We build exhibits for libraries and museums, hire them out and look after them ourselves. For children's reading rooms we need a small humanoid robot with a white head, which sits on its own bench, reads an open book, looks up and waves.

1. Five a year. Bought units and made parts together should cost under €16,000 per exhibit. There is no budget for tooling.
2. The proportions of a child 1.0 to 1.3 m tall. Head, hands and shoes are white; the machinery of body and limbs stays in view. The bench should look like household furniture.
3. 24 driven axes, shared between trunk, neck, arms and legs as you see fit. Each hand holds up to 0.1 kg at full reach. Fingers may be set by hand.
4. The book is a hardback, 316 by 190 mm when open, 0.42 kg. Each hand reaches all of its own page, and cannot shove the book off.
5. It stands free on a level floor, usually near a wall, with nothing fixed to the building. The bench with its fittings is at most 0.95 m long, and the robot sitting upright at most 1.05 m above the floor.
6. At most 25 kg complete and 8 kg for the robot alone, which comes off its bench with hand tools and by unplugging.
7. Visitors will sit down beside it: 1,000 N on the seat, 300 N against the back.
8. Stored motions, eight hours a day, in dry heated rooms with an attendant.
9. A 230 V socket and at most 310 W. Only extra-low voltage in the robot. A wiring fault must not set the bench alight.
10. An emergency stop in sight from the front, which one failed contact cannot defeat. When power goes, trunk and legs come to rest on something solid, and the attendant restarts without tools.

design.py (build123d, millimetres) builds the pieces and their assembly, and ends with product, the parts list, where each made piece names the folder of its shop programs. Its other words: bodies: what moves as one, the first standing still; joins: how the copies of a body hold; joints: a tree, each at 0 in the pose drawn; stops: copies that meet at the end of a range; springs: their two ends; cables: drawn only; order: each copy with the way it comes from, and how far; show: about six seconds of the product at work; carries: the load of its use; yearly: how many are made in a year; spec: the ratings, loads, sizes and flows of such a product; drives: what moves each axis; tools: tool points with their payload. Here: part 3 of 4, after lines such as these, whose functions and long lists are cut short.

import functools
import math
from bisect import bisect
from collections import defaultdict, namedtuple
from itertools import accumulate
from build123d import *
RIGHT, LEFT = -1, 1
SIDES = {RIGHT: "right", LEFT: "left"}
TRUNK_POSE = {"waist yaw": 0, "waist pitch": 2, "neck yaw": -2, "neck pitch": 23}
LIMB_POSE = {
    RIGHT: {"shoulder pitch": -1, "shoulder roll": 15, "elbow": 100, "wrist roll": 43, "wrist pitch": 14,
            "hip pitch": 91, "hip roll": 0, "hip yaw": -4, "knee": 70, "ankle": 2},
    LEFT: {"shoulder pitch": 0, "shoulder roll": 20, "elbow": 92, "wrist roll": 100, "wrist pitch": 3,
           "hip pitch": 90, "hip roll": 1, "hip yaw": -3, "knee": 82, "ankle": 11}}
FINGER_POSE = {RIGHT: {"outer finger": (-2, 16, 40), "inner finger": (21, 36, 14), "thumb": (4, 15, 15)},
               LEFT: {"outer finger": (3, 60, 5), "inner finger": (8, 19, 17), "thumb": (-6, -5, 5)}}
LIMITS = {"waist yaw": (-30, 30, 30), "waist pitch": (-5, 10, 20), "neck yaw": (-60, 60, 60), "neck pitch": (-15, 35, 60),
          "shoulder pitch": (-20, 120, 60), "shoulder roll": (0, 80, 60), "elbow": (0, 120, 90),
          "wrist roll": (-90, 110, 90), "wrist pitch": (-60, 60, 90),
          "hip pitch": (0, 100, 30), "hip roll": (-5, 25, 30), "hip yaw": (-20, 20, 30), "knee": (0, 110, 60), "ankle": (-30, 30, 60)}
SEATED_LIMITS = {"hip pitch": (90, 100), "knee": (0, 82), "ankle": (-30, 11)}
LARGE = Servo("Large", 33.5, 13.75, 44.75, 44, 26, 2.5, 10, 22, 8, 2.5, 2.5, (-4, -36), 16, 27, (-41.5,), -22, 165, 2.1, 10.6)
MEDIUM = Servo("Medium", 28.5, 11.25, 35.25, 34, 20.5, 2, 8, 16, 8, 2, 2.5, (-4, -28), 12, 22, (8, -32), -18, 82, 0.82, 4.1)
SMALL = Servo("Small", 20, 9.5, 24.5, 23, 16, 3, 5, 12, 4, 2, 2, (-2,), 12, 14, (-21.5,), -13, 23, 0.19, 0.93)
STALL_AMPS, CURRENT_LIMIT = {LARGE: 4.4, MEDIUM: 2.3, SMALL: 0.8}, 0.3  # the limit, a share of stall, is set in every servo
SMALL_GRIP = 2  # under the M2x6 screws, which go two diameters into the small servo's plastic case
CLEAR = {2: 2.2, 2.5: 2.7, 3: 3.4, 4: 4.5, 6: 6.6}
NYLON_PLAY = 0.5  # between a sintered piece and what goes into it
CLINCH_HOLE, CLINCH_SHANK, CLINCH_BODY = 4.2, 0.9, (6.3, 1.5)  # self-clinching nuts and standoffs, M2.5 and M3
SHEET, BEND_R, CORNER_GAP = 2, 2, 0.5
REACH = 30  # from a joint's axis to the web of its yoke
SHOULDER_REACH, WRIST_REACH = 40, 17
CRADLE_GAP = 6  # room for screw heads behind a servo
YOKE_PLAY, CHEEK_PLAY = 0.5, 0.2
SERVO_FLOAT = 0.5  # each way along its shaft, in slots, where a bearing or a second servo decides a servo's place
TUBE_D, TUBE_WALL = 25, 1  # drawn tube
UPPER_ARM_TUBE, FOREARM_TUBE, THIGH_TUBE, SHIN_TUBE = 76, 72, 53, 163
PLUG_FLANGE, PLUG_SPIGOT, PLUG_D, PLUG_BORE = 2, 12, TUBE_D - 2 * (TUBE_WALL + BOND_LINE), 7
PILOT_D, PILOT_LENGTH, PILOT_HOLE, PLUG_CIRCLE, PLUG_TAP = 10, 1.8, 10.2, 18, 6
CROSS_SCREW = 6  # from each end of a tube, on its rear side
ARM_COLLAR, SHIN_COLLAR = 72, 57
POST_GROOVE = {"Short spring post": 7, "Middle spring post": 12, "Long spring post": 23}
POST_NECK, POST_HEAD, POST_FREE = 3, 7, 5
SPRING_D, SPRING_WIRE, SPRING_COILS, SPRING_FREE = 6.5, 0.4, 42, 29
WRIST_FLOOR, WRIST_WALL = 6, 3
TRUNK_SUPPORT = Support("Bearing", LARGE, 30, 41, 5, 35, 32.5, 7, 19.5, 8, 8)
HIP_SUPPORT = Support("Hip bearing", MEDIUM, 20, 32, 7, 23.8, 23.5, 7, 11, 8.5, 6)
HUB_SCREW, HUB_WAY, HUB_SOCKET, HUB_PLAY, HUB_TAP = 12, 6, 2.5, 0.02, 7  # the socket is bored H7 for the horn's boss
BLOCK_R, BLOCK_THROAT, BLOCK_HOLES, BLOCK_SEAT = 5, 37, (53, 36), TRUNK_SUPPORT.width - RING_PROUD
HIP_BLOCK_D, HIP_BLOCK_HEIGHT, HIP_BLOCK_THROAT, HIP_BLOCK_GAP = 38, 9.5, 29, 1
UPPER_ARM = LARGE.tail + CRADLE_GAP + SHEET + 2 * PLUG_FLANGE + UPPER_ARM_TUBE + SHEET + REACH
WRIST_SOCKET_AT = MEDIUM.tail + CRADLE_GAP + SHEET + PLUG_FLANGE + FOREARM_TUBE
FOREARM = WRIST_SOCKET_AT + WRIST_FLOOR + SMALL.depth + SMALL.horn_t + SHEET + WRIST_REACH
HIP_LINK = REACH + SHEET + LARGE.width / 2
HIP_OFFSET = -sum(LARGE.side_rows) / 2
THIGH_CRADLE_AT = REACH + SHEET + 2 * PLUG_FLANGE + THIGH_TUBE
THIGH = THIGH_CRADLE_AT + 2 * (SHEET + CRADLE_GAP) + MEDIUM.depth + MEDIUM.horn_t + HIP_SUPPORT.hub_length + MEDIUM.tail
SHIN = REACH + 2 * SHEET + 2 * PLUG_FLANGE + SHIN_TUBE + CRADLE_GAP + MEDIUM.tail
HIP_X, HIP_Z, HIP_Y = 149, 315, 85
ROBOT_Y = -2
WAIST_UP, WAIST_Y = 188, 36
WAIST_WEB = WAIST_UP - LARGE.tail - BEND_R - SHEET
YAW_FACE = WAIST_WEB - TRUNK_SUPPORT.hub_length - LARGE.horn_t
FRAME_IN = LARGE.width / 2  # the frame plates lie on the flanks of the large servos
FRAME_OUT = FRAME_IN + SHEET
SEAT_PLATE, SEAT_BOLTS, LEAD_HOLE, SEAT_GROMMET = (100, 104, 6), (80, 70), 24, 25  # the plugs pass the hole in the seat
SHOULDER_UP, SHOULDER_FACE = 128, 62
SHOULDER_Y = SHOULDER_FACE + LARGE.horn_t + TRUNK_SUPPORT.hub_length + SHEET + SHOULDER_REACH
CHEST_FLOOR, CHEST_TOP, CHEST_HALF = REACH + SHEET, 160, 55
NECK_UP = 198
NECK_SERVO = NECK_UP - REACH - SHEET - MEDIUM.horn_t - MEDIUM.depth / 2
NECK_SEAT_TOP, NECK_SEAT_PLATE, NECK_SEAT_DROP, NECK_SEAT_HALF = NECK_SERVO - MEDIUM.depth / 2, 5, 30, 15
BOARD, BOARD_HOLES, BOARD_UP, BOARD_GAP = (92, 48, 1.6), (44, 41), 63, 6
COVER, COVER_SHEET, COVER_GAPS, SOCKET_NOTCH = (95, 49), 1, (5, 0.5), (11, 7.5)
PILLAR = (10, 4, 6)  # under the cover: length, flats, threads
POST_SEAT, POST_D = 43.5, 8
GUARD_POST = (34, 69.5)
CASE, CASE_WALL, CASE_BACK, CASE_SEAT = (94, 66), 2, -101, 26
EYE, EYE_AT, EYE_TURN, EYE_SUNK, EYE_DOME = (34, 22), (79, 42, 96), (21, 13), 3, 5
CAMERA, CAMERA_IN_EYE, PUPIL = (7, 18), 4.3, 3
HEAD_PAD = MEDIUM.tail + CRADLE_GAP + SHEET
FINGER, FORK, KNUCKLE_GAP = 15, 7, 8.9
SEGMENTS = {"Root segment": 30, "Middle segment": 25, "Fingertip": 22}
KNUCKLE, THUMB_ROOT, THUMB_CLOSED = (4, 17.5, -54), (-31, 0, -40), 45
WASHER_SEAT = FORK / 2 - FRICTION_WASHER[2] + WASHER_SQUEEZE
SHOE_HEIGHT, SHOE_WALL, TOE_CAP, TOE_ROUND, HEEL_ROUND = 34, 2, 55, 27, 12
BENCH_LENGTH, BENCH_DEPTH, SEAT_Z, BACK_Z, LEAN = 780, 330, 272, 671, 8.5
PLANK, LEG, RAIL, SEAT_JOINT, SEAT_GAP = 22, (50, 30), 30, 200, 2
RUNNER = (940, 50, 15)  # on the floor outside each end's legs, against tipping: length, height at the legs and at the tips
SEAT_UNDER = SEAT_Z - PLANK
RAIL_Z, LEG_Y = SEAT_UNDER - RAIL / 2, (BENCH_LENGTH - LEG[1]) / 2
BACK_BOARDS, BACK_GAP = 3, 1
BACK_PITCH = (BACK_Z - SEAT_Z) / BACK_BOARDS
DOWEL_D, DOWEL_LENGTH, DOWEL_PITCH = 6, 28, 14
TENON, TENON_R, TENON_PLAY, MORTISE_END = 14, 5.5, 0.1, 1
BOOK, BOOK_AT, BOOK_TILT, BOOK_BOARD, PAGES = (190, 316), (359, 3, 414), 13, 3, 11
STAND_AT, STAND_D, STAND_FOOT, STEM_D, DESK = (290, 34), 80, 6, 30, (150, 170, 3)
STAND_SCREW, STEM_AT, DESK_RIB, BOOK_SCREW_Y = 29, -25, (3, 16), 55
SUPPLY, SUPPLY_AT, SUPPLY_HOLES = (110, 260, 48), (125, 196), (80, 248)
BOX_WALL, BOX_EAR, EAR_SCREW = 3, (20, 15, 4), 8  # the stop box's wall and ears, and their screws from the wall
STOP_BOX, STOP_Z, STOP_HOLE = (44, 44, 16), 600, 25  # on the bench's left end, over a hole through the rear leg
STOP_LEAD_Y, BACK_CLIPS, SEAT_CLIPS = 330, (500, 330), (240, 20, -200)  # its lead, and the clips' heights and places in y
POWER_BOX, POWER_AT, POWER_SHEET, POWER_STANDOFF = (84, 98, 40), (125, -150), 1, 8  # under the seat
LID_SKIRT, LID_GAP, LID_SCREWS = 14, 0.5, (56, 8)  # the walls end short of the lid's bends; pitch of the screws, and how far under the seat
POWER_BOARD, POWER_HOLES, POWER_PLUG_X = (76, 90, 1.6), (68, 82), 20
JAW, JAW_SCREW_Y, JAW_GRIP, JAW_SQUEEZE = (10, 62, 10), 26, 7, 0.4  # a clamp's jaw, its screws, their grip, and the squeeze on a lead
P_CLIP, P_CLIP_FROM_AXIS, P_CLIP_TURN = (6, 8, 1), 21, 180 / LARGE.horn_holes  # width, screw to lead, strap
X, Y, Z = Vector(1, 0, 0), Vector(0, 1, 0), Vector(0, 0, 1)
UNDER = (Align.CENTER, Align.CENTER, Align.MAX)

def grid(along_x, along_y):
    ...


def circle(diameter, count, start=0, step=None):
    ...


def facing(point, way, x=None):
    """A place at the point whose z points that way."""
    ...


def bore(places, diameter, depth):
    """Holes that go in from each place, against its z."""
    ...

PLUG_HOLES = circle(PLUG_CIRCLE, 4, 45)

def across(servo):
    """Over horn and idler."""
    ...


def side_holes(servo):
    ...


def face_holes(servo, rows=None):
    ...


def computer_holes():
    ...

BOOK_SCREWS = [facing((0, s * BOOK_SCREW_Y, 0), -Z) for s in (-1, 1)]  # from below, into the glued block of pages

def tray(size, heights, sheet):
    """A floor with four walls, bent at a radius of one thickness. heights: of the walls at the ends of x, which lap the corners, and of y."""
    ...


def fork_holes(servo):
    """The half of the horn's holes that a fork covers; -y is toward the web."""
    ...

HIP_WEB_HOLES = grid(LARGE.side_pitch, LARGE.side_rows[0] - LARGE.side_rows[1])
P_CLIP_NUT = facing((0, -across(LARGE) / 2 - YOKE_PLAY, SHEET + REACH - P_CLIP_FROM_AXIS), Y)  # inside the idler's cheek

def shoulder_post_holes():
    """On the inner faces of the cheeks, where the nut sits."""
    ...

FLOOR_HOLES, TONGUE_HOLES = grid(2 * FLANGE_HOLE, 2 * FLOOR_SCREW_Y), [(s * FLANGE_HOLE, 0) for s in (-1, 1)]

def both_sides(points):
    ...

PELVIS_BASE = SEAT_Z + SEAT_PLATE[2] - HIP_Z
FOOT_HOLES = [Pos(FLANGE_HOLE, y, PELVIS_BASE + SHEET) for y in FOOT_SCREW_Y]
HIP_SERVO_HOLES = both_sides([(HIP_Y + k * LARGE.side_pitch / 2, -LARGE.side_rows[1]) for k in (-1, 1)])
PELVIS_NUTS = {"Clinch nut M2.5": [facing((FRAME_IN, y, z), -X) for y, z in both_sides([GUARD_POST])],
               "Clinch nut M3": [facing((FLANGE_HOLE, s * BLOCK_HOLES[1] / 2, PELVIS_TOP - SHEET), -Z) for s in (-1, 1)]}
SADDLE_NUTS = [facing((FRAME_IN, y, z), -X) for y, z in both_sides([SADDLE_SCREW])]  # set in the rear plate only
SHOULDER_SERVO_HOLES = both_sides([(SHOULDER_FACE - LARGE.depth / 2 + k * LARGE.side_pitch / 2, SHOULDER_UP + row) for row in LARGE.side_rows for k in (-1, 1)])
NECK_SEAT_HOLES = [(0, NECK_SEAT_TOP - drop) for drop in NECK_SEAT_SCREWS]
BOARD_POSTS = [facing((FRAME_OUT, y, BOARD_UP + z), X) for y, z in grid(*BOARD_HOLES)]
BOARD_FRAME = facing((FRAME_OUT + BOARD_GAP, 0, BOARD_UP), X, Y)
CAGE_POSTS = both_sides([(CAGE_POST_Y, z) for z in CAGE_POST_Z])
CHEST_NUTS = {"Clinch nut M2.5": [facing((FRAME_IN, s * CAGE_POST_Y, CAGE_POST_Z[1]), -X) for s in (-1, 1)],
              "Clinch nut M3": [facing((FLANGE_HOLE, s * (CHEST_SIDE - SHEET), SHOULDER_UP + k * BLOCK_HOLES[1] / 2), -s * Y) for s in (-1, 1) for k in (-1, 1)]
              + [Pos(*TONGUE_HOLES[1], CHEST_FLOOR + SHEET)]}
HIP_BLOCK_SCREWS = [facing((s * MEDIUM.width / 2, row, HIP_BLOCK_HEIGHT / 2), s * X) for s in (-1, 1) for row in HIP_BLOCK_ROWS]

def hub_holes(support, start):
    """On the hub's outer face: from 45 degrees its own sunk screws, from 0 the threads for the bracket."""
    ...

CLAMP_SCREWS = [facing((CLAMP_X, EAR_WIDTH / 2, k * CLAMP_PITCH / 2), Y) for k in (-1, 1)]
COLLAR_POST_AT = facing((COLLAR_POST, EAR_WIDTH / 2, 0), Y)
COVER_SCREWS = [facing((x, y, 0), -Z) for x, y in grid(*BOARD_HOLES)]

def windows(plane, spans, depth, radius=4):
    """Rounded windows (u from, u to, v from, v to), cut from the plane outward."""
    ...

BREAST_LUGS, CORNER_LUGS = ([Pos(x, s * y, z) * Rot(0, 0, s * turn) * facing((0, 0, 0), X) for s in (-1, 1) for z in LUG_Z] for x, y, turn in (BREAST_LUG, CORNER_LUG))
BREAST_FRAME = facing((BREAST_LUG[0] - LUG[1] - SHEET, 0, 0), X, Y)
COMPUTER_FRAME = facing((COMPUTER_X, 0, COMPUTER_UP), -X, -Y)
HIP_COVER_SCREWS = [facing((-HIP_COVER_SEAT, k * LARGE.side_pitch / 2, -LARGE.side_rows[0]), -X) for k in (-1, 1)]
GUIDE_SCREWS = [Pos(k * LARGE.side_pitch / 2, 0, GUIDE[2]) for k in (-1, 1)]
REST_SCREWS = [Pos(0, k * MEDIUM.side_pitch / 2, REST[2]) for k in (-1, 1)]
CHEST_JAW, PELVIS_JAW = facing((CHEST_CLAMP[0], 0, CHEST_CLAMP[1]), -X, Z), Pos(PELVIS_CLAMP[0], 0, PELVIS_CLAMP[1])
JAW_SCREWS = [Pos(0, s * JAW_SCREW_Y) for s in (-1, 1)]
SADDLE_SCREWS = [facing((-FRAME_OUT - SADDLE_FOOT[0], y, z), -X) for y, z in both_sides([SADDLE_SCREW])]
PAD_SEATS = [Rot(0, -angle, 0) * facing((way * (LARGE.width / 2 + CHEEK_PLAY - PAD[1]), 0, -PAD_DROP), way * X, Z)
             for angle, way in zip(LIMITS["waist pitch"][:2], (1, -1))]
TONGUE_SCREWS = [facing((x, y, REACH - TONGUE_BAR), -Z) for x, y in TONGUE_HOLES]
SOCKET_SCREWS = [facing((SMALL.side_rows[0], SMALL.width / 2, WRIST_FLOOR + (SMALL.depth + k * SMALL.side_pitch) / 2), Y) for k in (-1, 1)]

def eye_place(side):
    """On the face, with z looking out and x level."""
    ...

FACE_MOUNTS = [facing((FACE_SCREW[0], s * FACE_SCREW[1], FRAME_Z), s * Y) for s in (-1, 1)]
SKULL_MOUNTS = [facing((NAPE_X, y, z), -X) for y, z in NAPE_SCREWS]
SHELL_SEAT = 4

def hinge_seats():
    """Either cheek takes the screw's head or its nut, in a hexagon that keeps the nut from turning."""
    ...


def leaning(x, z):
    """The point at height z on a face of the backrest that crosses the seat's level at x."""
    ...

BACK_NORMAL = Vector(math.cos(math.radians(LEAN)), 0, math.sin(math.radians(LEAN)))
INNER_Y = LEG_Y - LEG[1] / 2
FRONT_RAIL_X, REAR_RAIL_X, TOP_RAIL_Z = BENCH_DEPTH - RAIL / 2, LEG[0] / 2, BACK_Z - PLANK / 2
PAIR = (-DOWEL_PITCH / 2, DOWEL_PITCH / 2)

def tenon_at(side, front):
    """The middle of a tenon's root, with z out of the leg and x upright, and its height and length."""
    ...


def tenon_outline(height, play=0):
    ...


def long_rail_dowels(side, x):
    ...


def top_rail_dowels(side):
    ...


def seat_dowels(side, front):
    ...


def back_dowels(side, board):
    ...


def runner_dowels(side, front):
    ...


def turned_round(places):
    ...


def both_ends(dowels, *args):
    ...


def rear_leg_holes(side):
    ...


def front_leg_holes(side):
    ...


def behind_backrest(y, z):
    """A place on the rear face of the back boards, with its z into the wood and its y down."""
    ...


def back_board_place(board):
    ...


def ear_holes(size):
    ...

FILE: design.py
SEAT_BOLT_AT = [facing((HIP_X + x, ROBOT_Y + y, SEAT_UNDER), -Z) for x, y in grid(*SEAT_BOLTS)]
SUPPLY_SCREWS = [facing((SUPPLY_AT[0] + x, SUPPLY_AT[1] + y, SEAT_UNDER), -Z) for x, y in grid(*SUPPLY_HOLES)]
STOP_FRAME = facing((leaning(LEG[0] / 2, STOP_Z)[0], BENCH_LENGTH / 2, STOP_Z), -Y, BACK_NORMAL.cross(Y))
STOP_OUTLET, POWER_FRAME = STOP_FRAME * Pos(0, 0, LEG[1]), Pos(*POWER_AT, SEAT_UNDER)
STOP_SCREWS, POWER_SCREWS = ([frame * hole for hole in ear_holes(size)] for frame, size in ((STOP_FRAME, STOP_BOX), (POWER_FRAME, POWER_BOX)))
STAND_SCREWS = [Pos(STAND_AT[0] - 12, STAND_AT[1] + s * STAND_SCREW, SEAT_Z) for s in (-1, 1)]
DOWEL_HOLE, WOOD_PILOT = (DOWEL_D, DOWEL_LENGTH / 2 + 1), (2.8, 18)
# The long rails' dowels reach on into the tenons and peg them
TENON_PEGS = [facing((x, TENON / 2, RAIL_Z), Y) for x in (REAR_RAIL_X + PAIR[0], REAR_RAIL_X + PAIR[1], FRONT_RAIL_X + PAIR[0])]
MORTISES = {f"{name.title()} {end} leg": tenon_at(side, end == "front") for side, name in SIDES.items() for end in ("rear", "front")}
TENONS = {"Side rail": [tenon_at(0, front) for front in (False, True)]}
# The holes of each wooden piece: places, diameter, depth
BENCH_HOLES = {
    "Right rear leg": [(rear_leg_holes(RIGHT), *DOWEL_HOLE)],
    "Left rear leg": [(rear_leg_holes(LEFT), *DOWEL_HOLE), (STOP_SCREWS, *WOOD_PILOT), ([STOP_OUTLET], STOP_HOLE, LEG[1])],
    "Right front leg": [(front_leg_holes(RIGHT), *DOWEL_HOLE)], "Left front leg": [(front_leg_holes(LEFT), *DOWEL_HOLE)],
    "Side rail": [(seat_dowels(0, False) + seat_dowels(0, True) + TENON_PEGS, *DOWEL_HOLE)],
    "Long rail": [(both_ends(long_rail_dowels, 0), *DOWEL_HOLE)],
    "Top rail": [(both_ends(top_rail_dowels), *DOWEL_HOLE)],
    "Runner": [([facing((s * (BENCH_DEPTH - LEG[0]) / 2 + k, PLANK / 2, RUNNER[1] / 2), Y) for s in (-1, 1) for k in PAIR], *DOWEL_HOLE)],
    "Back board": [(turned_round(both_ends(back_dowels, 0)), *DOWEL_HOLE)],
    "Front seat board": [(turned_round(both_ends(seat_dowels, True)), *DOWEL_HOLE), (STAND_SCREWS, *WOOD_PILOT)],
    "Rear seat board": [(turned_round(both_ends(seat_dowels, False)), *DOWEL_HOLE), (SUPPLY_SCREWS + POWER_SCREWS, *WOOD_PILOT),
                        (SEAT_BOLT_AT, CLEAR[6], PLANK), ([Pos(HIP_X, ROBOT_Y, SEAT_Z)], LEAD_HOLE, PLANK)]}


def oblong(x0, x1, z0, z1):
    return [(x0, z0), (x1, z0), (x1, z1), (x0, z1)]


def slanted(x0, x1, z0, z1):
    return [leaning(x0, z0), leaning(x1, z0), leaning(x1, z1), leaning(x0, z1)]


REAR_LEG = [(0, 0), (LEG[0], 0), (LEG[0], SEAT_Z), leaning(LEG[0], BACK_Z), leaning(0, BACK_Z), (0, SEAT_Z)]
# The outline of each wooden piece in x and z, the middle of its length in y, and that length
BENCH_SHAPES = {
    "Right rear leg": (REAR_LEG, -LEG_Y, LEG[1]), "Left rear leg": (REAR_LEG, LEG_Y, LEG[1]),
    "Right front leg": (oblong(BENCH_DEPTH - LEG[0], BENCH_DEPTH, 0, SEAT_UNDER), -LEG_Y, LEG[1]),
    "Left front leg": (oblong(BENCH_DEPTH - LEG[0], BENCH_DEPTH, 0, SEAT_UNDER), LEG_Y, LEG[1]),
    "Side rail": (oblong(LEG[0], BENCH_DEPTH - LEG[0], SEAT_UNDER - RAIL, SEAT_UNDER), 0, RAIL),
    "Long rail": (oblong(-RAIL / 2, RAIL / 2, SEAT_UNDER - RAIL, SEAT_UNDER), 0, 2 * INNER_Y),
    "Top rail": (slanted(0, LEG[0], BACK_Z - PLANK, BACK_Z), 0, 2 * INNER_Y),
    "Runner": ([(-RUNNER[0] / 2, 0), (RUNNER[0] / 2, 0), (RUNNER[0] / 2, RUNNER[2]), (BENCH_DEPTH / 2, RUNNER[1]),
                (-BENCH_DEPTH / 2, RUNNER[1]), (-RUNNER[0] / 2, RUNNER[2])], 0, PLANK),
    "Back board": (slanted(LEG[0], LEG[0] + PLANK, SEAT_Z + BACK_GAP, SEAT_Z + BACK_PITCH), 0, BENCH_LENGTH),
    "Front seat board": (oblong(SEAT_JOINT + SEAT_GAP, BENCH_DEPTH, SEAT_UNDER, SEAT_Z), 0, BENCH_LENGTH),
    "Rear seat board": (oblong(LEG[0], SEAT_JOINT, SEAT_UNDER, SEAT_Z), 0, BENCH_LENGTH)}


def make_timber(name):
    outline, middle, length = BENCH_SHAPES[name]
    with BuildPart() as timber:
        with BuildSketch(Plane.XZ.offset(-middle)):
            Polygon(*outline, align=None)
        extrude(amount=length / 2, both=True)
        for root, height, reach in TENONS.get(name, ()):
            extrude(root * tenon_outline(height, TENON_PLAY), amount=-reach)
        if name in MORTISES:
            root, height, reach = MORTISES[name]
            extrude(root * tenon_outline(height), amount=-reach - MORTISE_END, mode=Mode.SUBTRACT)
        for places, diameter, depth in BENCH_HOLES[name]:
            bore(places, diameter, depth)
    return timber.part


BOOK_FRAME = Pos(*BOOK_AT) * Rot(0, -BOOK_TILT, 0)


def make_book_stand():
    """Drawn in place: a round foot, a hollow leaning stem and a ribbed desk with a ledge."""
    foot = Plane.XY.offset(SEAT_Z).shift_origin((*STAND_AT, SEAT_Z))
    under_desk = Plane(BOOK_FRAME * Pos(STEM_AT, 0, -DESK[2]))
    rib = DESK[0] / 2 - 4
    with BuildPart() as stand:
        with BuildSketch(foot):
            Circle(STAND_D / 2)
        extrude(amount=STAND_FOOT)
        fillet(stand.edges().group_by(Axis.Z)[-1], 2)
        for turn in range(0, 180, 45):
            with BuildSketch(Plane(Location(under_desk) * Rot(0, 0, turn) * Rot(90, 0, 0))):
                Polygon((-rib, 0), (0, -DESK_RIB[1]), (rib, 0), align=None)
            extrude(amount=DESK_RIB[0] / 2, both=True)
        for diameter, mode in ((STEM_D, Mode.ADD), (STEM_D - 6, Mode.SUBTRACT)):
            for plane in (foot.offset(STAND_FOOT), under_desk):
                with BuildSketch(plane):
                    Circle(diameter / 2)
            loft(mode=mode)
        bore([Location(foot.offset(STAND_FOOT))], STEM_D - 6, STAND_FOOT)
        with Locations(BOOK_FRAME * Pos(-BOOK[0] / 2 - DESK[2], 0, 0)):
            Box(*DESK, align=(Align.MIN, Align.CENTER, Align.MAX))
            Box(DESK[2], DESK[1], BOOK_BOARD + 2, align=(Align.MIN, Align.CENTER, Align.MIN))
        with Locations([p * Pos(0, 0, STAND_FOOT) for p in STAND_SCREWS]):
            CounterSinkHole(CLEAR[4] / 2, 4, STAND_FOOT, 90)
        bore([p * Pos(0, 0, 160) for p in STAND_SCREWS], 9, 60)  # ways for the driver
        bore([BOOK_FRAME * p * Pos(0, 0, DESK[2]) for p in BOOK_SCREWS], CLEAR[3], DESK[2])
    return stand.part


def eared_box(size):
    """Hangs from z = 0 by two ears; the wood closes it."""
    with BuildPart() as box:
        Box(*size, align=UNDER)
        fillet(box.edges().filter_by(Axis.Z), 5)
        Box(size[0] + 2 * BOX_EAR[1], BOX_EAR[0], BOX_EAR[2], align=UNDER)
        with BuildSketch():
            RectangleRounded(size[0] - 2 * BOX_WALL, size[1] - 2 * BOX_WALL, 2)
        extrude(amount=BOX_WALL - size[2], mode=Mode.SUBTRACT)
        with Locations([hole * Pos(0, 0, BOX_EAR[2]) for hole in ear_holes(size)]):
            CounterSinkHole(CLEAR[4] / 2, 4, BOX_EAR[2], 90)
    return box.part


def make_stop_box():
    """On the left end of the backrest, 0.6 m above the floor and away from the waving arm. The button is in sight from the front,
    and lies within the depth of the leg, so that a wall behind the bench neither presses nor hides it."""
    with BuildPart() as box:
        add(eared_box(STOP_BOX))
        bore([facing((0, 0, -STOP_BOX[2]), -Z)], 22 + NYLON_PLAY, BOX_WALL)
    return box.part


POWER_POSTS = [Pos(x, y) for x, y in grid(*POWER_HOLES)]
LID_NUTS = [facing((x, y, POWER_BOX[2] - LID_SCREWS[1]), (0, -y, 0)) for x, y in grid(LID_SCREWS[0], POWER_BOX[1] - 2 * POWER_SHEET)]
LID_SPAN = POWER_BOX[1] + 2 * (CHEEK_PLAY + POWER_SHEET)
LID_HOLES = [facing((x, y, -LID_SCREWS[1]), (0, y, 0)) for x, y in grid(LID_SCREWS[0], LID_SPAN)]


def make_power_box():
    """With its lid, a steel fire enclosure without vents; the plugs fill its openings. Its floor is z = 0.
    Supply and robot plug in at +y, the stop button at -y."""
    top = POWER_STANDOFF + POWER_BOARD[2]
    signal = (-7.5, 7.5, top - 1, top + 7)
    with BuildPart() as box:
        add(tray(POWER_BOX[:2], 2 * [POWER_BOX[2] - POWER_SHEET - LID_GAP], POWER_SHEET))
        bore([post * Pos(0, 0, POWER_SHEET) for post in POWER_POSTS] + LID_NUTS, CLINCH_HOLE, POWER_SHEET)
        windows(Plane.XZ.offset(-POWER_BOX[1] / 2), [(s * POWER_PLUG_X - 9, s * POWER_PLUG_X + 9, top - 1, top + 10) for s in (-1, 1)] + [signal], POWER_SHEET, 1.5)
        windows(Plane.XZ.offset(POWER_BOX[1] / 2), [signal], -POWER_SHEET, 1.5)
    return box.part


def make_power_lid():
    """Lies under the seat, at z = 0, between the wood and the board; the box hangs between its skirts."""
    hanging = (Align.CENTER, Align.MAX)
    with BuildPart() as lid:
        with BuildSketch(Plane.YZ):
            RectangleRounded(LID_SPAN, 200, 2 * POWER_SHEET, align=hanging)
            with Locations((0, -POWER_SHEET)):
                RectangleRounded(LID_SPAN - 2 * POWER_SHEET, 200, POWER_SHEET, align=hanging, mode=Mode.SUBTRACT)
            Rectangle(LID_SPAN, LID_SKIRT, align=hanging, mode=Mode.INTERSECT)
        extrude(amount=POWER_BOX[0] / 2 + BOX_EAR[1], both=True)
        fillet(lid.edges().filter_by(Axis.Y).group_by(Axis.Z)[0], 3)
        bore(LID_HOLES, CLEAR[3], POWER_SHEET)
        bore([hole * Pos(0, 0, POWER_SHEET) for hole in ear_holes(POWER_BOX)], CLEAR[4], POWER_SHEET)
    return lid.part


# ================================================================ the robot, link by link
Link = namedtuple("Link", "name frame")
places = defaultdict(list)  # piece: the place of each copy
bodies = defaultdict(list)  # link: its copies
joints, drives, joins, stops, springs, cables, hand_tools = [], [], [], [], [], [], []
HERE = Location()


def point(link, at):
    return [round(v, 3) for v in (link.frame * Pos(at)).position]


def heading(place, way=Z):
    return [round(v, 6) for v in (place * Pos(way)).position - place.position]


def copy(piece, link, place=HERE):
    places[piece].append(link.frame * place)
    bodies[link.name].append(f"{piece}-{len(places[piece])}")
    return bodies[link.name][-1]


def bring(steps, names, link=None, way=None, travel=40):
    """One step of assembly: the copies come in from that way, in the link's frame."""
    first = not any("put" in step for step in steps)
    steps.append({"put": names} if first else {"put": names, "from": heading(link.frame, way), "travel": travel})


def fit(steps, piece, link, place=HERE, way=Z, travel=40):
    """Adds a copy that comes in from a way in its own frame."""
    name = copy(piece, link, place)
    bring(steps, [name], Link(link.name, link.frame * place), way, travel)
    return name


def fasten(steps, piece, link, holes, lift=0, travel=None):
    """Screws, inserts or dowels, each along its own axis, lift above its hole."""
    by_way = defaultdict(list)
    for hole in holes:
        by_way[tuple(heading(link.frame * hole))].append(copy(piece, link, hole * Pos(0, 0, lift)))
    length = travel or float(piece.rpartition("x")[2]) + 1
    steps.extend({"put": names, "from": list(way), "travel": length} for way, names in by_way.items())
    return [name for names in by_way.values() for name in names]


def mount(steps, name, group, link=None, way=None, travel=60):
    """Builds a group aside and brings it in."""
    steps[:0] = [step for step in group if "group" in step]
    steps.insert(sum("group" in step for step in steps), {"group": name, "steps": [step for step in group if "group" not in step]})
    bring(steps, ["@" + name], link, way, travel)


def fit_with_nuts(steps, piece, link, place, nuts, way=Z):
    """A sheet piece whose self-clinching fasteners are pressed in beforehand."""
    group = []
    sheet = fit(group, piece, link, place)
    for kind, holes in nuts.items():
        joins.extend([nut, sheet, "press"] for nut in fasten(group, kind, link, [place * hole for hole in holes], 0, 4))
    mount(steps, f"{sheet} with nuts", group, Link(link.name, link.frame * place), way, 40)


def grommet(steps, piece, link, place, holder):
    joins.append([fit(steps, piece, link, place, Z, 18), holder, "press"])


def hinge(name, parent, child, at, axis, side=0):
    """A driven joint at a point of the parent; gives the child link, in the pose."""
    angle = LIMB_POSE[side][name] if side else TRUNK_POSE[name]
    low, high, _ = LIMITS[name]
    prefix = f"{SIDES[side]} " if side else ""
    joints.append({"name": prefix + name, "type": "hinge", "on": parent.name, "moves": prefix + child, "at": point(parent, at),
                   "axis": heading(parent.frame, axis), "range": [low - angle, high - angle]})
    if name in SEATED_LIMITS:
        joints[-1]["seated_range"] = [limit - angle for limit in SEATED_LIMITS[name]]
    return Link(prefix + child, parent.frame * Pos(at) * Rot(*(axis * angle)))


def servo_place(at, horn, tail):
    return facing(at, horn, horn.cross(tail))


IDLER_SIDE = Pos(0, 0, -YOKE_PLAY) * Rot(0, 180, 0)


def servo(steps, size, joint, link, place, driven, horn_place, way, idler=True):
    """A servo with its case on one link and its horn on the other. The horn's +y points to the yoke's web."""
    names = [copy(f"{size.name} servo", link, place), copy(f"{size.name} horn", driven, horn_place)]
    if idler:
        names.append(copy(f"{size.name} idler", driven, horn_place * IDLER_SIDE))
    bring(steps, names, Link(link.name, link.frame * place), way, 60)
    speed = LIMITS[joint.removeprefix("right ").removeprefix("left ")][2]
    drives.append({"joint": joint, "by": names[:2], "rated": size.rated, "peak": round(CURRENT_LIMIT * size.stall, 2), "speed": speed, "brake": False})
    return link, place, size


def yoke_place(horn_place, reach=REACH):
    return horn_place * Pos(0, reach + SHEET, 0) * Rot(90, 0, 0)


def cradle_place(size, place):
    return place * Pos(0, -size.tail - CRADLE_GAP - SHEET, 0) * Rot(-90, 0, 0)


def short_screw(d):
    return f"Screw M{d}x5"


def fork_screws(steps, size, link, horn_place, faces=(HERE, IDLER_SIDE)):
    holes = [horn_place * face * Pos(x, -y, across(size) / 2) for face in faces for x, y in fork_holes(size)]
    fasten(steps, short_screw(size.horn_screw), link, holes, SHEET)

def horn_screws(steps, size, link, horn_place):
    fasten(steps, short_screw(size.horn_screw), link, [horn_place * Pos(x, y, across(size) / 2) for x, y in circle(size.circle, 4)], SHEET)


def cradle_screws(steps, size, link, place):
    fasten(steps, short_screw(size.case_screw), link, [place * hole for hole in face_holes(size, size.face_rows[-1:])], CHEEK_PLAY + SHEET)


def tube_end(steps, link, tube, z, way, bracket, bracket_place, lead_way=False):
    """Plug and bracket at the end of a tube; way points out of the tube. The plug is bonded in, and the cross screw clocks and secures it."""
    plug = fit(steps, "Tube plug", link, facing((0, 0, z + way.Z * PLUG_FLANGE), -way, X), -Z, 16)
    joins.append([plug, tube, "glue"])
    fasten(steps, "Button screw M3x6", link, [facing((-TUBE_D / 2, 0, z - way.Z * CROSS_SCREW), -X)])
    fit(steps, bracket, link, bracket_place, Z, 10)
    fasten(steps, "Screw M2.5x6", link, [bracket_place * Pos(x, y) for x, y in PLUG_HOLES], SHEET)
    if lead_way:
        grommet(steps, "Limb grommet", link, bracket_place * Pos(0, 0, PILOT_LENGTH), plug)


def spring_post(steps, kind, link, hole, lift=0):
    fasten(steps, kind, link, [hole], lift, 6)
    return link, (hole * Pos(0, 0, lift + POST_GROOVE[kind])).position


def spring_collar(steps, link, tube, drop, ear, post):
    place = facing((0, 0, -drop), ear.cross(post), ear)
    name = copy("Spring collar", link, place)
    bring(steps, [name], link, Z, 45)
    fasten(steps, "Screw M2.5x10", link, [place * hole for hole in CLAMP_SCREWS])
    joins.append([name, tube, "clamp"])
    return spring_post(steps, "Long spring post", link, place * COLLAR_POST_AT)


SPRING_LENGTH = {}


def hook_spring(steps, piece, start, end, way):
    """An extension spring between two posts; it keeps a light pull on the joint's gears."""
    a, b = (Vector(point(*hook)) for hook in (start, end))
    along = (b - a).normalized()
    clear = along * (POST_NECK + SPRING_WIRE) / 2
    a, b = a + clear, b - clear
    SPRING_LENGTH[piece] = round((b - a).length, 2)
    name = copy(piece, start[0], start[0].frame.inverse() * facing(a, along))
    bring(steps, [name], start[0], way, 20)
    springs.append({"copy": name, "from": [start[0].name, list(a)], "to": [end[0].name, list(b)]})


def jaw_inserts(steps, link, place, jaw):
    joins.extend([insert, jaw, "press"] for insert in fasten(steps, "Insert M3x4", link, [place * hole for hole in JAW_SCREWS]))


def clamp_leads(steps, link, place):
    fit(steps, "Lead clamp", link, place, Z, 15)
    fasten(steps, "Screw M3x12", link, [place * hole for hole in JAW_SCREWS], JAW_GRIP)


def bearing_rings(support, link, seat, driven, driven_seat):
    return [copy(f"{support.name} outer ring", link, seat), copy(f"{support.name} inner ring", driven, driven_seat)]


def hub_screws(steps, support, driven, driven_face):
    hub = driven_face * Pos(0, 0, support.servo.horn_t)
    fasten(steps, f"Screw M{support.servo.horn_screw}x{HUB_SCREW}", driven, [hub * hole for hole in hub_holes(support, 45)],
           support.grip - support.hub_length, support.hub_length + HUB_SCREW)


def bracket_screws(steps, support, driven, driven_face):
    hub = driven_face * Pos(0, 0, support.servo.horn_t)
    fasten(steps, f"Screw M{support.servo.horn_screw}x{support.bracket_screw}", driven, [hub * hole for hole in hub_holes(support, 0)], SHEET)


def support_bearing(steps, link, face, driven, driven_face):
    """Block, bearing, hub and retainers over a large servo's face; face and driven_face are that place in the two links.
    The hub is screwed to the horn first, and centres the loose block. Then the block is tightened, and last the servo in its slots."""
    top = Pos(0, 0, LARGE.horn_t + TRUNK_SUPPORT.seat)
    fit(steps, "Bearing block", link, face * Pos(0, 0, SERVO_FLOAT))
    group, seat, on_face = [], top * Pos(0, 0, -TRUNK_SUPPORT.width), Link(link.name, link.frame * face)
    hub = fit(group, "Bearing hub", driven, driven_face * Pos(0, 0, LARGE.horn_t))
    rings = bearing_rings(TRUNK_SUPPORT, link, face * seat, driven, driven_face * seat)
    bring(group, rings, on_face, -Z, 12)
    joins.append([hub, rings[1], "press"])
    fit(group, "Inner retainer", driven, driven_face * Pos(0, 0, LARGE.horn_t), -Z, 6)
    mount(steps, f"{hub} with bearing", group, on_face, Z, 14)
    hub_screws(steps, TRUNK_SUPPORT, driven, driven_face)
    fit(steps, "Retainer", link, face * top, Z, 16)
    fasten(steps, "Button screw M3x16", link, [face * top * Pos(x, y) for x, y in grid(*BLOCK_HOLES)], SHEET)


def hip_bearing(steps, link, face, driven, driven_face):
    """Block, bearing and hub are pressed together aside. The hub is screwed to the horn, and then the block to the cradle's arms."""
    group, seat, on_face = [], Pos(0, 0, MEDIUM.horn_t), Link(link.name, link.frame * face)
    place = face * Pos(0, 0, HIP_BLOCK_GAP)
    block = fit(group, "Hip bearing block", link, place)
    rings = bearing_rings(HIP_SUPPORT, link, face * seat, driven, driven_face * seat)
    bring(group, rings, on_face, -Z, 12)
    hub = fit(group, "Hip bearing hub", driven, driven_face * seat, Z, 12)
    joins.extend([[block, rings[0], "press"], [hub, rings[1], "press"]])
    mount(steps, f"{hub} with bearing", group, on_face, Z, 14)
    hub_screws(steps, HIP_SUPPORT, driven, driven_face)
    fasten(steps, "Screw M2.5x6", link, [place * hole for hole in HIP_BLOCK_SCREWS], CHEEK_PLAY + SHEET)


# ---------------------------------------------------------------- trunk links
bench = Link("pelvis", HERE)
pelvis = Link("pelvis", Pos(HIP_X, ROBOT_Y, HIP_Z))
bodies[pelvis.name] = []
waist = hinge("waist yaw", pelvis, "waist", (0, 0, WAIST_UP), Z)
chest = hinge("waist pitch", waist, "chest", (0, 0, 0), Y)
neck = hinge("neck yaw", chest, "neck", (0, 0, NECK_UP), Z)
head = hinge("neck pitch", neck, "head", (0, 0, 0), Y)
HALF_TURN = Rot(0, 0, 180)
units = {}  # joint: link, place and size of its servo
links = {}


HIP_CHEEK = across(LARGE) / 2 + YOKE_PLAY + SHEET  # from the middle of the hip's pitch servo to the outside of the idler's cheek


def from_hip_axis(reach, y):
    """In the hip's frame: a point on the line from the pitch axis through the P-clip."""
    return (Rot(0, -P_CLIP_TURN, 0) * Pos(0, y, -reach)).position


def p_clip_place(side):
    return facing((0, -side * HIP_CHEEK, -P_CLIP_FROM_AXIS), -side * Y, from_hip_axis(side, 0))


def build_leg(side):
    name, out = SIDES[side], side * Y
    hip = hinge("hip pitch", pelvis, "hip", (0, side * HIP_Y, 0), -Y, side)
    thigh = hinge("hip roll", hip, "thigh", (0, side * HIP_OFFSET, -HIP_LINK), side * X, side)
    knee = hinge("hip yaw", thigh, "knee block", (0, 0, -THIGH), side * Z, side)
    shin = hinge("knee", knee, "shin", (0, 0, 0), Y, side)
    foot = hinge("ankle", shin, "foot", (0, 0, -SHIN), Y, side)
    links.update({link.name: link for link in (hip, thigh, knee, shin, foot)})
    leg, top = [], -(REACH + SHEET + PLUG_FLANGE)

    # Hip: the roll servo lies across the web of the pitch yoke
    pitch_horn, roll_horn = servo_place((0, 0, 0), out, Z), servo_place((0, 0, 0), -X, Z)
    roll_case = servo_place((0, side * HIP_OFFSET, -HIP_LINK), -X, -out)
    units[f"{name} hip roll"] = servo(leg, LARGE, f"{name} hip roll", hip, roll_case, thigh, roll_horn, Z)
    fit_with_nuts(leg, "Large yoke", hip, yoke_place(pitch_horn), {"Clinch nut M2.5": [P_CLIP_NUT]})
    fasten(leg, short_screw(2.5), hip, [yoke_place(pitch_horn) * Pos(x, y) for x, y in HIP_WEB_HOLES], SHEET)
    group = []
    units[f"{name} hip pitch"] = servo(group, LARGE, f"{name} hip pitch", pelvis, servo_place((0, side * HIP_Y, 0), out, Z), hip, pitch_horn, Z)
    bring(leg, group[0]["put"], hip, Z, 60)
    fork_screws(leg, LARGE, hip, pitch_horn)
    fit(leg, "P-clip", hip, p_clip_place(side), Z, 10)
    fasten(leg, "Screw M2.5x6", hip, [p_clip_place(side)], 2 * P_CLIP[2])

    # Thigh, with the yaw servo and its bearing at the lower end, and the knee servo on their hub
    group = []
    tube = fit(group, "Thigh tube", thigh, Pos(0, 0, top))
    tube_end(group, thigh, tube, top, Z, "Large yoke", yoke_place(roll_horn), True)
    tube_end(group, thigh, tube, top - THIGH_TUBE, -Z, "Thigh cradle", facing((0, 0, -THIGH_CRADLE_AT), -Z, X))
    yaw_z = -THIGH_CRADLE_AT - SHEET - CRADLE_GAP - MEDIUM.depth / 2
    yaw_case, yaw_horn = servo_place((0, 0, yaw_z), -Z, -X), servo_place((0, 0, THIGH + yaw_z), -Z, -X)
    units[f"{name} hip yaw"] = servo(group, MEDIUM, f"{name} hip yaw", thigh, yaw_case, knee, yaw_horn, Z, False)
    holes = sorted((yaw_case * hole for hole in side_holes(MEDIUM)), key=lambda h: (round(side * h.position.Y), round(h.position.X), -h.position.Z))
    fasten(group, short_screw(2.5), thigh, holes[:1] + holes[2:4] + holes[6:], CHEEK_PLAY + SHEET)
    cheek = facing((MEDIUM.side_rows[1], side * (MEDIUM.width / 2 + CHEEK_PLAY + SHEET), yaw_z), out, X)
    fit(group, "Thigh rest", thigh, cheek)
    fasten(group, "Screw M2.5x12", thigh, [cheek * hole for hole in REST_SCREWS])
    thigh_post = spring_post(group, "Middle spring post", thigh, holes[1], CHEEK_PLAY + SHEET)
    horn_face = Pos(0, 0, MEDIUM.depth / 2)
    hip_bearing(group, thigh, yaw_case * horn_face, knee, yaw_horn * horn_face)
    knee_case, knee_horn = servo_place((0, 0, 0), out, Z), servo_place((0, 0, 0), out, Z)
    fit(group, "Medium cradle", knee, cradle_place(MEDIUM, knee_case))
    bracket_screws(group, HIP_SUPPORT, knee, yaw_horn * horn_face)
    units[f"{name} knee"] = servo(group, MEDIUM, f"{name} knee", knee, knee_case, shin, knee_horn, Y)
    cradle_screws(group, MEDIUM, knee, knee_case)
    mount(leg, thigh.name, group, thigh, -Z)
    fork_screws(leg, LARGE, thigh, roll_horn)

    # Shin
    group = []
    tube = fit(group, "Shin tube", shin, Pos(0, 0, top))
    shin_post = spring_collar(group, shin, tube, SHIN_COLLAR, -X, -out)
    tube_end(group, shin, tube, top, Z, "Medium yoke", yoke_place(knee_horn), True)
    ankle_case, ankle_horn = servo_place((0, 0, -SHIN), out, Z), servo_place((0, 0, 0), out, Z)
    tube_end(group, shin, tube, top - SHIN_TUBE, -Z, "Medium cradle", cradle_place(MEDIUM, ankle_case))
    units[f"{name} ankle"] = servo(group, MEDIUM, f"{name} ankle", shin, ankle_case, foot, ankle_horn, Y)
    cradle_screws(group, MEDIUM, shin, ankle_case)
    mount(leg, shin.name, group, shin, -Z)
    fork_screws(leg, MEDIUM, shin, knee_horn)

    # Foot: four screws draw yoke, shoe and sole plate together
    group, sole = [], Pos(0, 0, -REACH - SHEET - SHOE_HEIGHT)
    fit(group, "Shoe", foot, sole)
    fit(group, "Sole plate", foot, sole, -Z, 10)
    fit(group, "Medium yoke", foot, yoke_place(ankle_horn))
    fasten(group, "Screw M2.5x35", foot, [sole * Pos(x, y, SHOE_HEIGHT) for x, y in PLUG_HOLES], SHEET)
    mount(leg, foot.name, group, foot, -Z)
    fork_screws(leg, MEDIUM, foot, ankle_horn)
    hook_spring(leg, f"{name.title()} knee spring", thigh_post, shin_post, -out)  # beside the knee's hollow
    return leg


def build_finger(steps, hand, side, digit, root, palm):
    """Three segments on friction hinges, set by hand while the arm is lifted off the book. The nuts lie in their pockets before
    a finger goes on, and every screw is driven from the outside of the hand."""
    straight = math.degrees(math.asin(KNUCKLE_GAP / (FINGER / 2 * math.sqrt(2)))) - 45
    curled = 2 * math.degrees(math.atan2(KNUCKLE_GAP, FINGER / 2))
    nut_seat, head_seat = hinge_seats()[::-1 if root.position.Y < 0 else 1]
    parent, place, before = hand, root, palm
    group, knuckle = [], []  # the digit is built aside, and then hinged to the palm
    for number, ((piece, length), angle) in enumerate(zip(SEGMENTS.items(), FINGER_POSE[side][digit]), 1):
        name = f"{SIDES[side]} {digit} {number}"
        link = Link(name, parent.frame * place * Rot(0, angle, 0))
        washer = fit(steps if parent is hand else group, "Friction washer", parent, Pos(place.position) * facing((0, WASHER_SEAT, 0), Y), Z, 3)
        segment = fit(group, piece, link, HERE, -Z, 20)
        group.append({"put": [copy("Finger band", link)], "in_place": "opened"})
        fasten(group, "Lock nut M2", link, [nut_seat], 0, 4)
        fasten(knuckle if parent is hand else group, "Screw M2x14", link, [head_seat])
        ends = [round(-straight - angle, 1), round((THUMB_CLOSED if (digit, number) == ("thumb", 1) else curled) - angle, 1)]
        joints.append({"name": name, "type": "hinge", "on": parent.name, "moves": name, "at": point(link, (0, 0, 0)), "axis": heading(link.frame, Y),
                       "range": ends, "holds_by": [washer, segment], "after": {f"{SIDES[side]} shoulder pitch": 45}})
        stops.extend({"joint": name, "at": end, "between": [segment, before]} for end in ends)
        parent, place, before = link, Pos(0, 0, -length), segment
    mount(steps, f"{SIDES[side]} {digit}", group, Link(hand.name, hand.frame * root * Rot(0, FINGER_POSE[side][digit][0], 0)), -Z, 20)
    steps.extend(knuckle)


def build_arm(side, shoulder):
    name, out = SIDES[side], side * Y
    on_cheek = (YOKE_PLAY / 2, 0, 0)  # the horn lies on the front cheek of the shoulder's yoke
    upper = hinge("shoulder roll", shoulder, "upper arm", on_cheek, side * X, side)
    fore = hinge("elbow", upper, "forearm", (0, 0, -UPPER_ARM), -Y, side)
    wrist = hinge("wrist roll", fore, "wrist", (0, 0, -FOREARM), side * Z, side)
    hand = hinge("wrist pitch", wrist, "hand", (0, 0, 0), Y, side)
    links.update({link.name: link for link in (shoulder, upper, fore, wrist, hand)})

    # Upper arm, under the case of the roll servo
    arm, top = [], -(LARGE.tail + CRADLE_GAP + SHEET + PLUG_FLANGE)
    roll_case, roll_horn = servo_place((0, 0, 0), X, -Z), servo_place(on_cheek, X, out)
    elbow_case, elbow_horn = servo_place((0, 0, 0), out, -Z), servo_place((0, 0, -UPPER_ARM), out, -Z)
    tube = fit(arm, "Upper arm tube", upper, Pos(0, 0, top))
    arm_post = spring_collar(arm, upper, tube, ARM_COLLAR, -out, X)
    tube_end(arm, upper, tube, top, Z, "Large cradle", cradle_place(LARGE, roll_case))
    tube_end(arm, upper, tube, top - UPPER_ARM_TUBE, -Z, "Medium yoke", yoke_place(elbow_horn), True)
    units[f"{name} shoulder roll"] = servo(arm, LARGE, f"{name} shoulder roll", upper, roll_case, shoulder, roll_horn, Y)
    cradle_screws(arm, LARGE, upper, roll_case)
    flank = facing((0, side * LARGE.width / 2, LARGE.side_rows[0]), out, X)
    fit(arm, "Lead guide", upper, flank)
    fasten(arm, short_screw(2.5), upper, [flank * hole for hole in GUIDE_SCREWS])
    fasten(arm, "Screw M2.5x4", upper, [facing((k * LARGE.side_pitch / 2, side * LARGE.width / 2, LARGE.side_rows[1]), out) for k in (-1, 1)])  # close the flank's spare holes

    # Forearm, from the elbow servo to the wrist's yoke
    group, top = [], FOREARM_TUBE - WRIST_SOCKET_AT
    tube = fit(group, "Forearm tube", fore, Pos(0, 0, top))
    tube_end(group, fore, tube, top, Z, "Medium cradle", cradle_place(MEDIUM, elbow_case))
    units[f"{name} elbow"] = servo(group, MEDIUM, f"{name} elbow", fore, elbow_case, upper, elbow_horn, Y)
    cradle_screws(group, MEDIUM, fore, elbow_case)
    socket = facing((0, 0, -WRIST_SOCKET_AT), -Z, X)
    fit(group, "Wrist socket", fore, socket, Z, 16)
    fasten(group, "Forming screw 2.9x9.5", fore, [facing((-TUBE_D / 2, 0, CROSS_SCREW - WRIST_SOCKET_AT), -X)])
    twist_z = -WRIST_SOCKET_AT - WRIST_FLOOR - SMALL.depth / 2
    twist_case, twist_horn = servo_place((0, 0, twist_z), -Z, -X), servo_place((0, 0, FOREARM + twist_z), -Z, -X)
    units[f"{name} wrist roll"] = servo(group, SMALL, f"{name} wrist roll", fore, twist_case, wrist, twist_horn, Z, False)
    fasten(group, "Screw M2x6", fore, [socket * hole for hole in SOCKET_SCREWS], SMALL_GRIP)
    bend = servo_place((0, 0, 0), -Y, -Z)
    fit(group, "Wrist yoke", wrist, yoke_place(bend, WRIST_REACH))
    horn_screws(group, SMALL, wrist, twist_horn)
    mount(arm, fore.name, group, upper, -Z)
    fork_screws(arm, MEDIUM, upper, elbow_horn)

    # Hand: two fingers and an opposed thumb
    group = []
    palm = fit(group, "Palm", hand)
    units[f"{name} wrist pitch"] = servo(group, SMALL, f"{name} wrist pitch", hand, bend, wrist, bend, Y)
    fasten(group, "Screw M2x6", hand, [bend * hole for hole in face_holes(SMALL)], SMALL_GRIP)
    x, y, z = KNUCKLE
    roots = {"outer finger": Pos(x, side * y, z), "inner finger": Pos(x, -side * y, z), "thumb": Pos(*THUMB_ROOT) * HALF_TURN}
    for digit, root in roots.items():
        build_finger(group, hand, side, digit, root, palm)
    mount(arm, hand.name, group, wrist, -Z)
    fork_screws(arm, SMALL, wrist, bend)
    hand_tools.append({"on": palm, "at": point(hand, (THUMB_ROOT[0] / 2, 0, z - SEGMENTS["Root segment"])), "payload_kg": 0.1})
    return arm, roll_horn, arm_post


def build_chest(shoulders, cradle):
    steps = []
    floor = facing((0, 0, CHEST_FLOOR), -Z, X)
    fit_with_nuts(steps, "Chest plate", chest, HERE, {**CHEST_NUTS, "Standoff M2.5x8": [hole * Pos(0, 0, -SHEET) for hole in BOARD_POSTS]})
    for side, shoulder in shoulders.items():
        y = side * (SHOULDER_FACE - LARGE.depth / 2)
        case, horn = servo_place((0, y, SHOULDER_UP), side * Y, -Z), servo_place((0, y - side * SHOULDER_Y, 0), side * Y, -Z)
        joint = f"{SIDES[side]} shoulder pitch"
        units[joint] = servo(steps, LARGE, joint, chest, case, shoulder, horn, side * X, False)
    seat = []
    fit(seat, "Neck seat", chest)
    case = servo_place((0, 0, NECK_SERVO), Z, -X)
    units["neck yaw"] = servo(seat, MEDIUM, "neck yaw", chest, case, neck, servo_place((0, 0, NECK_SERVO - NECK_UP), Z, -X), Z, False)
    fasten(seat, "Screw M2.5x8", chest, [case * hole for hole in face_holes(MEDIUM)[:4]], NECK_SEAT_PLATE)
    fit_with_nuts(steps, "Chest plate", chest, HALF_TURN, CHEST_NUTS, X)
    mount(steps, "neck drive", seat, chest, Z)
    for turn in (HERE, HALF_TURN):
        fasten(steps, "Forming screw 2.9x9.5", chest, [turn * facing((FRAME_OUT, y, z), X) for y, z in NECK_SEAT_HOLES])
    fit_with_nuts(steps, "Waist yoke", chest, floor, {"Clinch nut M3": [Pos(x, y, SHEET) for x, y in FLOOR_HOLES]})
    fasten(steps, "Button screw M3x6", chest, [Pos(x, y, CHEST_FLOOR + SHEET) for x, y in FLOOR_HOLES])
    tongue = fit(steps, "Waist stop", chest, HERE, -Z)
    fasten(steps, "Screw M3x12", chest, TONGUE_SCREWS)
    jaw_inserts(steps, chest, CHEST_JAW, tongue)
    for seat, limit in zip(PAD_SEATS, LIMITS["waist pitch"]):
        pad = fit(steps, "Stop pad", chest, seat * Rot(180, 0, 0), -Z, 5)
        joins.append([pad, tongue, "glue"])
        stops.append({"joint": "waist pitch", "at": limit - TRUNK_POSE["waist pitch"], "between": [pad, cradle]})
    for side, shoulder in shoulders.items():
        support_bearing(steps, chest, facing((0, side * SHOULDER_FACE, SHOULDER_UP), side * Y, X),
                        shoulder, facing((0, side * (SHOULDER_FACE - SHOULDER_Y), 0), side * Y, X))
    fasten(steps, short_screw(2.5), chest, [turn * facing((FRAME_OUT, y, z), X) for turn in (HERE, HALF_TURN) for y, z in SHOULDER_SERVO_HOLES if (y, z) not in CAGE_POSTS])
    fit(steps, "Bus board", chest, BOARD_FRAME)
    fasten(steps, "Pillar", chest, [BOARD_FRAME * Pos(x, y) for x, y in grid(*BOARD_HOLES)], BOARD[2], PILLAR[2] + 1)
    return steps


def build_head():
    steps, case = [], servo_place((0, 0, 0), -Y, Z)
    frame = fit(steps, "Head frame", head)
    inserts = fasten(steps, "Insert M3x4", head, FACE_MOUNTS + SKULL_MOUNTS)
    inserts += fasten(steps, "Insert M2.5x4", head, [facing((x, y, HEAD_PAD), -Z) for x, y in PLUG_HOLES])
    joins.extend([insert, frame, "press"] for insert in inserts)
    fit(steps, "Medium cradle", head, cradle_place(MEDIUM, case))
    fasten(steps, "Screw M2.5x6", head, [cradle_place(MEDIUM, case) * Pos(x, y) for x, y in PLUG_HOLES], SHEET)
    units["neck pitch"] = servo(steps, MEDIUM, "neck pitch", head, case, neck, case, Y)
    cradle_screws(steps, MEDIUM, head, case)
    return steps, case


def build_face():
    steps = []
    face = fit(steps, "Face", head)
    eyes = {side: fit(steps, "Eye", head, eye_place(side) * Pos(0, 0, -EYE_SUNK), Z, 12) for side in SIDES}
    joins.extend([eye, face, "glue"] for eye in eyes.values())
    joins.append([fit(steps, "Camera", head, eye_place(RIGHT) * Pos(0, 0, CAMERA_IN_EYE - EYE_SUNK), -Z, 16), eyes[RIGHT], "glue"])
    return steps


def build_robot():
    # Pelvis: two plates with the waist's yaw servo between them, then the legs
    steps = []
    grommet(steps, "Seat grommet", pelvis, Pos(0, 0, PELVIS_BASE), fit(steps, "Seat plate", pelvis, Pos(0, 0, SEAT_Z - HIP_Z)))
    for turn, more in ((HERE, []), (HALF_TURN, SADDLE_NUTS)):
        fit_with_nuts(steps, "Pelvis plate", pelvis, turn, {**PELVIS_NUTS, "Clinch nut M3": PELVIS_NUTS["Clinch nut M3"] + more})
        fasten(steps, "Screw M3x6", pelvis, [turn * hole for hole in FOOT_HOLES])
    yaw_z = YAW_FACE - LARGE.depth / 2
    case, turned = servo_place((0, 0, yaw_z), Z, Y), Rot(0, 0, 45)
    units["waist yaw"] = servo(steps, LARGE, "waist yaw", pelvis, case, waist, servo_place((0, 0, yaw_z - WAIST_UP), Z, Y), Z, False)
    waist_face = Pos(0, 0, YAW_FACE - WAIST_UP) * turned
    support_bearing(steps, pelvis, Pos(0, 0, YAW_FACE), waist, waist_face)
    fasten(steps, short_screw(2.5), pelvis, [case * hole for hole in side_holes(LARGE)], SHEET)
    for side in SIDES:
        mount(steps, f"{SIDES[side]} leg", build_leg(side), pelvis, side * Y, 80)
    fasten(steps, short_screw(2.5), pelvis, [turn * facing((FRAME_OUT, y, z), X) for turn in (HERE, HALF_TURN) for y, z in HIP_SERVO_HOLES])
    for side in SIDES:
        flank = Pos(-FRAME_IN, side * HIP_Y, 0)
        fit(steps, "Hip cover", pelvis, flank, -X)
        fasten(steps, "Screw M2.5x25", pelvis, [flank * hole for hole in HIP_COVER_SCREWS])
    saddle = fit(steps, "Lead saddle", pelvis, HERE, -X)
    fasten(steps, "Screw M3x12", pelvis, SADDLE_SCREWS)
    jaw_inserts(steps, pelvis, PELVIS_JAW, saddle)
    clamp_leads(steps, pelvis, PELVIS_JAW)
    for turn in (HERE, HALF_TURN):
        fit(steps, "Pelvis guard", pelvis, turn, X, 60)
        fasten(steps, "Screw M2.5x30", pelvis, [turn * facing((POST_SEAT, y, z), X) for y, z in both_sides([GUARD_POST])])

    # Waist: twin servos side by side
    cradle = fit(steps, "Waist cradle", waist, facing((0, 0, WAIST_WEB - WAIST_UP), Z, Y))
    bracket_screws(steps, TRUNK_SUPPORT, waist, waist_face)
    twins = {side: servo_place((0, side * WAIST_Y, 0), side * Y, -Z) for side in SIDES}
    for side, case in twins.items():
        units[f"{SIDES[side]} waist pitch"] = servo(steps, LARGE, "waist pitch", waist, case, chest, case, Y, False)
    shoulders = {side: hinge("shoulder pitch", chest, "shoulder", (0, side * SHOULDER_Y, SHOULDER_UP), -Y, side) for side in SIDES}
    mount(steps, "chest frame", build_chest(shoulders, cradle), chest, Z, 80)
    for case in twins.values():
        fork_screws(steps, LARGE, chest, case, (HERE,))
        fasten(steps, short_screw(2.5), waist, [case * hole for hole in side_holes(LARGE) if hole.position.Y < -LARGE.tail / 2], CHEEK_PLAY + SHEET)

    # The leads are plugged in and clamped, and the board is covered
    clamp_leads(steps, chest, CHEST_JAW)
    cover = BOARD_FRAME * Pos(0, 0, BOARD[2] + PILLAR[0] + COVER_SHEET) * Rot(0, 180, 0)
    fit(steps, "Board cover", chest, cover, -Z, 20)
    fasten(steps, short_screw(2.5), chest, [cover * hole for hole in COVER_SCREWS])

    # Ribcage and computer
    group = []
    front = fit(group, "Ribcage front", chest)
    fit(group, "Breast plate", chest, BREAST_FRAME, -Z, 50)
    fasten(group, "Screw M2.5x8", chest, BREAST_LUGS)
    joins.extend([insert, front, "press"] for insert in fasten(group, "Insert M2.5x4", chest, CORNER_LUGS))
    fasten(group, "Screw M2.5x4", chest, CORNER_LUGS)
    mount(steps, "breast", group, chest, X)
    back = fit(steps, "Ribcage back", chest, HERE, -X, 75)
    fasten(steps, "Screw M2.5x30", chest, [facing((s * POST_SEAT, y, z), s * X) for s in (-1, 1) for y, z in CAGE_POSTS])
    mounts = [COMPUTER_FRAME * Pos(x, y) for x, y in computer_holes()]
    joins.extend([insert, back, "press"] for insert in fasten(steps, "Insert M2.5x4", chest, mounts))
    fit(steps, "Computer", chest, COMPUTER_FRAME, Z, 10)
    fit(steps, "Computer case", chest, COMPUTER_FRAME, Z, 30)
    fasten(steps, "Screw M2.5x30", chest, mounts, CASE_SEAT)

    # Arms
    for side, shoulder in shoulders.items():
        web = facing((0, -side * (SHOULDER_REACH + SHEET), 0), side * Y, Z)
        front = max(shoulder_post_holes(), key=lambda hole: (web * hole).position.X)
        fit_with_nuts(steps, "Shoulder yoke", shoulder, web, {"Clinch nut M2.5": [front]})
        bracket_screws(steps, TRUNK_SUPPORT, shoulder, facing((0, side * (SHOULDER_FACE - SHOULDER_Y), 0), side * Y, X))
        yoke_post = spring_post(steps, "Short spring post", shoulder, web * front * Rot(180, 0, 0), SHEET)
        arm, roll_horn, arm_post = build_arm(side, shoulder)
        mount(steps, f"{SIDES[side]} arm", arm, shoulder, side * Y)
        fork_screws(steps, LARGE, shoulder, roll_horn)
        hook_spring(steps, f"{SIDES[side].title()} shoulder spring", yoke_post, arm_post, X)

    # Neck and head
    group, case = build_head()
    fit(steps, "Medium yoke", neck, yoke_place(case))
    horn_screws(steps, MEDIUM, neck, Pos(0, 0, NECK_SERVO - NECK_UP))
    mount(steps, "head frame", group, neck, Z)
    fork_screws(steps, MEDIUM, neck, case)
    fit(steps, "Skull", head, HERE, -X, 170)
    mount(steps, "face", build_face(), head, X, 50)
    fasten(steps, "Button screw M3x8", head, FACE_MOUNTS + SKULL_MOUNTS, SHELL_SEAT)
    return steps

def build_bench():
    steps, timber = [], {}

    def wood(group, piece, key, place=HERE, way=Z, glued_to=()):
        timber[key] = fit(group, piece, bench, place, way, LEG[0])
        joins.extend([other, timber[key], "glue"] for other in glued_to)

    def dowel(group, key, holes):
        names = fasten(group, "Dowel", bench, holes, 0, DOWEL_LENGTH / 2 + 2)
        joins.extend([name, timber[key], "glue"] for name in names)
        return names

    def end_frame(side):
        group, name = [], SIDES[side].title()
        wood(group, f"{name} rear leg", ("rear", side))
        wood(group, "Side rail", ("side", side), Pos(0, side * LEG_Y, 0), X, [timber["rear", side]])
        wood(group, f"{name} front leg", ("front", side), HERE, X, [timber["side", side]])
        pins = [pin for end in ("rear", "front") for pin in dowel(group, (end, side), runner_dowels(side, end == "front"))]
        outside = Pos(BENCH_DEPTH / 2, side * (BENCH_LENGTH + PLANK) / 2, 0) * (HALF_TURN if side == LEFT else HERE)
        wood(group, "Runner", ("runner", side), outside, -Y, [timber["rear", side], timber["front", side], *pins])
        return group

    rails = {"rear rail": ("Long rail", Pos(REAR_RAIL_X, 0, 0), "rear", lambda side: long_rail_dowels(side, REAR_RAIL_X)),
             "front rail": ("Long rail", Pos(FRONT_RAIL_X, 0, 0), "front", lambda side: long_rail_dowels(side, FRONT_RAIL_X)),
             "top rail": ("Top rail", HERE, "rear", top_rail_dowels)}
    mount(steps, "right bench end", end_frame(RIGHT))
    far_end = end_frame(LEFT)
    for key, (piece, place, leg, holes) in rails.items():
        wood(steps, piece, key, place, Y, dowel(steps, (leg, RIGHT), turned_round(holes(RIGHT))))
        joins.extend([pin, timber[leg, LEFT], "glue"] for pin in dowel(steps, key, holes(LEFT)))
    mount(steps, "left bench end", far_end, bench, Y, 25)
    for front, piece in ((False, "Rear seat board"), (True, "Front seat board")):
        wood(steps, piece, piece, HERE, Z, [pin for side in SIDES for pin in dowel(steps, ("side", side), seat_dowels(side, front))])
    for board in range(BACK_BOARDS):
        pins = [pin for side in SIDES for pin in dowel(steps, ("rear", side), back_dowels(side, board))]
        wood(steps, "Back board", board, back_board_place(board), BACK_NORMAL, pins)

    # Supply and power box under the seat
    fit(steps, "Supply", bench, Pos(*SUPPLY_AT, SEAT_UNDER), -Z)
    fasten(steps, "Wood screw 4x20", bench, SUPPLY_SCREWS, 3)
    group, floor = [], POWER_FRAME * Pos(0, 0, -POWER_BOX[2])
    fit_with_nuts(group, "Power box", bench, floor, {"Clinch nut M3": LID_NUTS, "Standoff M3x8": POWER_POSTS})
    fit(group, "Power board", bench, floor * Pos(0, 0, POWER_STANDOFF))
    fasten(group, "Screw M3x6", bench, [floor * post for post in POWER_POSTS], POWER_STANDOFF + POWER_BOARD[2])
    fit(group, "Power lid", bench, POWER_FRAME)
    fasten(group, "Button screw M3x6", bench, [POWER_FRAME * hole for hole in LID_HOLES])
    mount(steps, "power", group, bench, -Z)
    fasten(steps, "Forming screw 4.2x16", bench, POWER_SCREWS, POWER_SHEET)

    # Stop button on the left end, with its lead clipped down the back boards and along the seat's rear edge
    grommet(steps, "Box grommet", bench, STOP_OUTLET, timber["rear", LEFT])
    group, panel = [], STOP_FRAME * facing((0, 0, -STOP_BOX[2]), -Z)
    fit(group, "Stop box", bench, STOP_FRAME)
    fit(group, "Stop button", bench, panel)
    fit(group, "Button nut", bench, panel * Pos(0, 0, -BOX_WALL) * Rot(180, 0, 0), Z, 45)
    mount(steps, "stop", group, bench, Y)
    fasten(steps, "Wood screw 4x20", bench, STOP_SCREWS, BOX_EAR[2])
    clips = [(behind_backrest(STOP_LEAD_Y, z) * facing((0, 0, 0), -Z, Y), int((z - SEAT_Z) // BACK_PITCH)) for z in BACK_CLIPS]
    clips += [(facing((LEG[0], y, SEAT_Z - PLANK / 2), -X, Y), "Rear seat board") for y in SEAT_CLIPS]
    for place, board in clips:
        joins.append([fit(steps, "Lead clip", bench, place, Z, 10), timber[board], "glue"])
    return steps


order = build_bench()
mount(order, "robot", build_robot(), bench, Z + X, 200)
fasten(order, "Washer M6", bench, SEAT_BOLT_AT, 0, 5)
fasten(order, "Screw M6x30", bench, SEAT_BOLT_AT, 1.6)
fit(order, "Book stand", bench, HERE, X, 200)
fasten(order, "Wood screw 4x20", bench, STAND_SCREWS, STAND_FOOT)
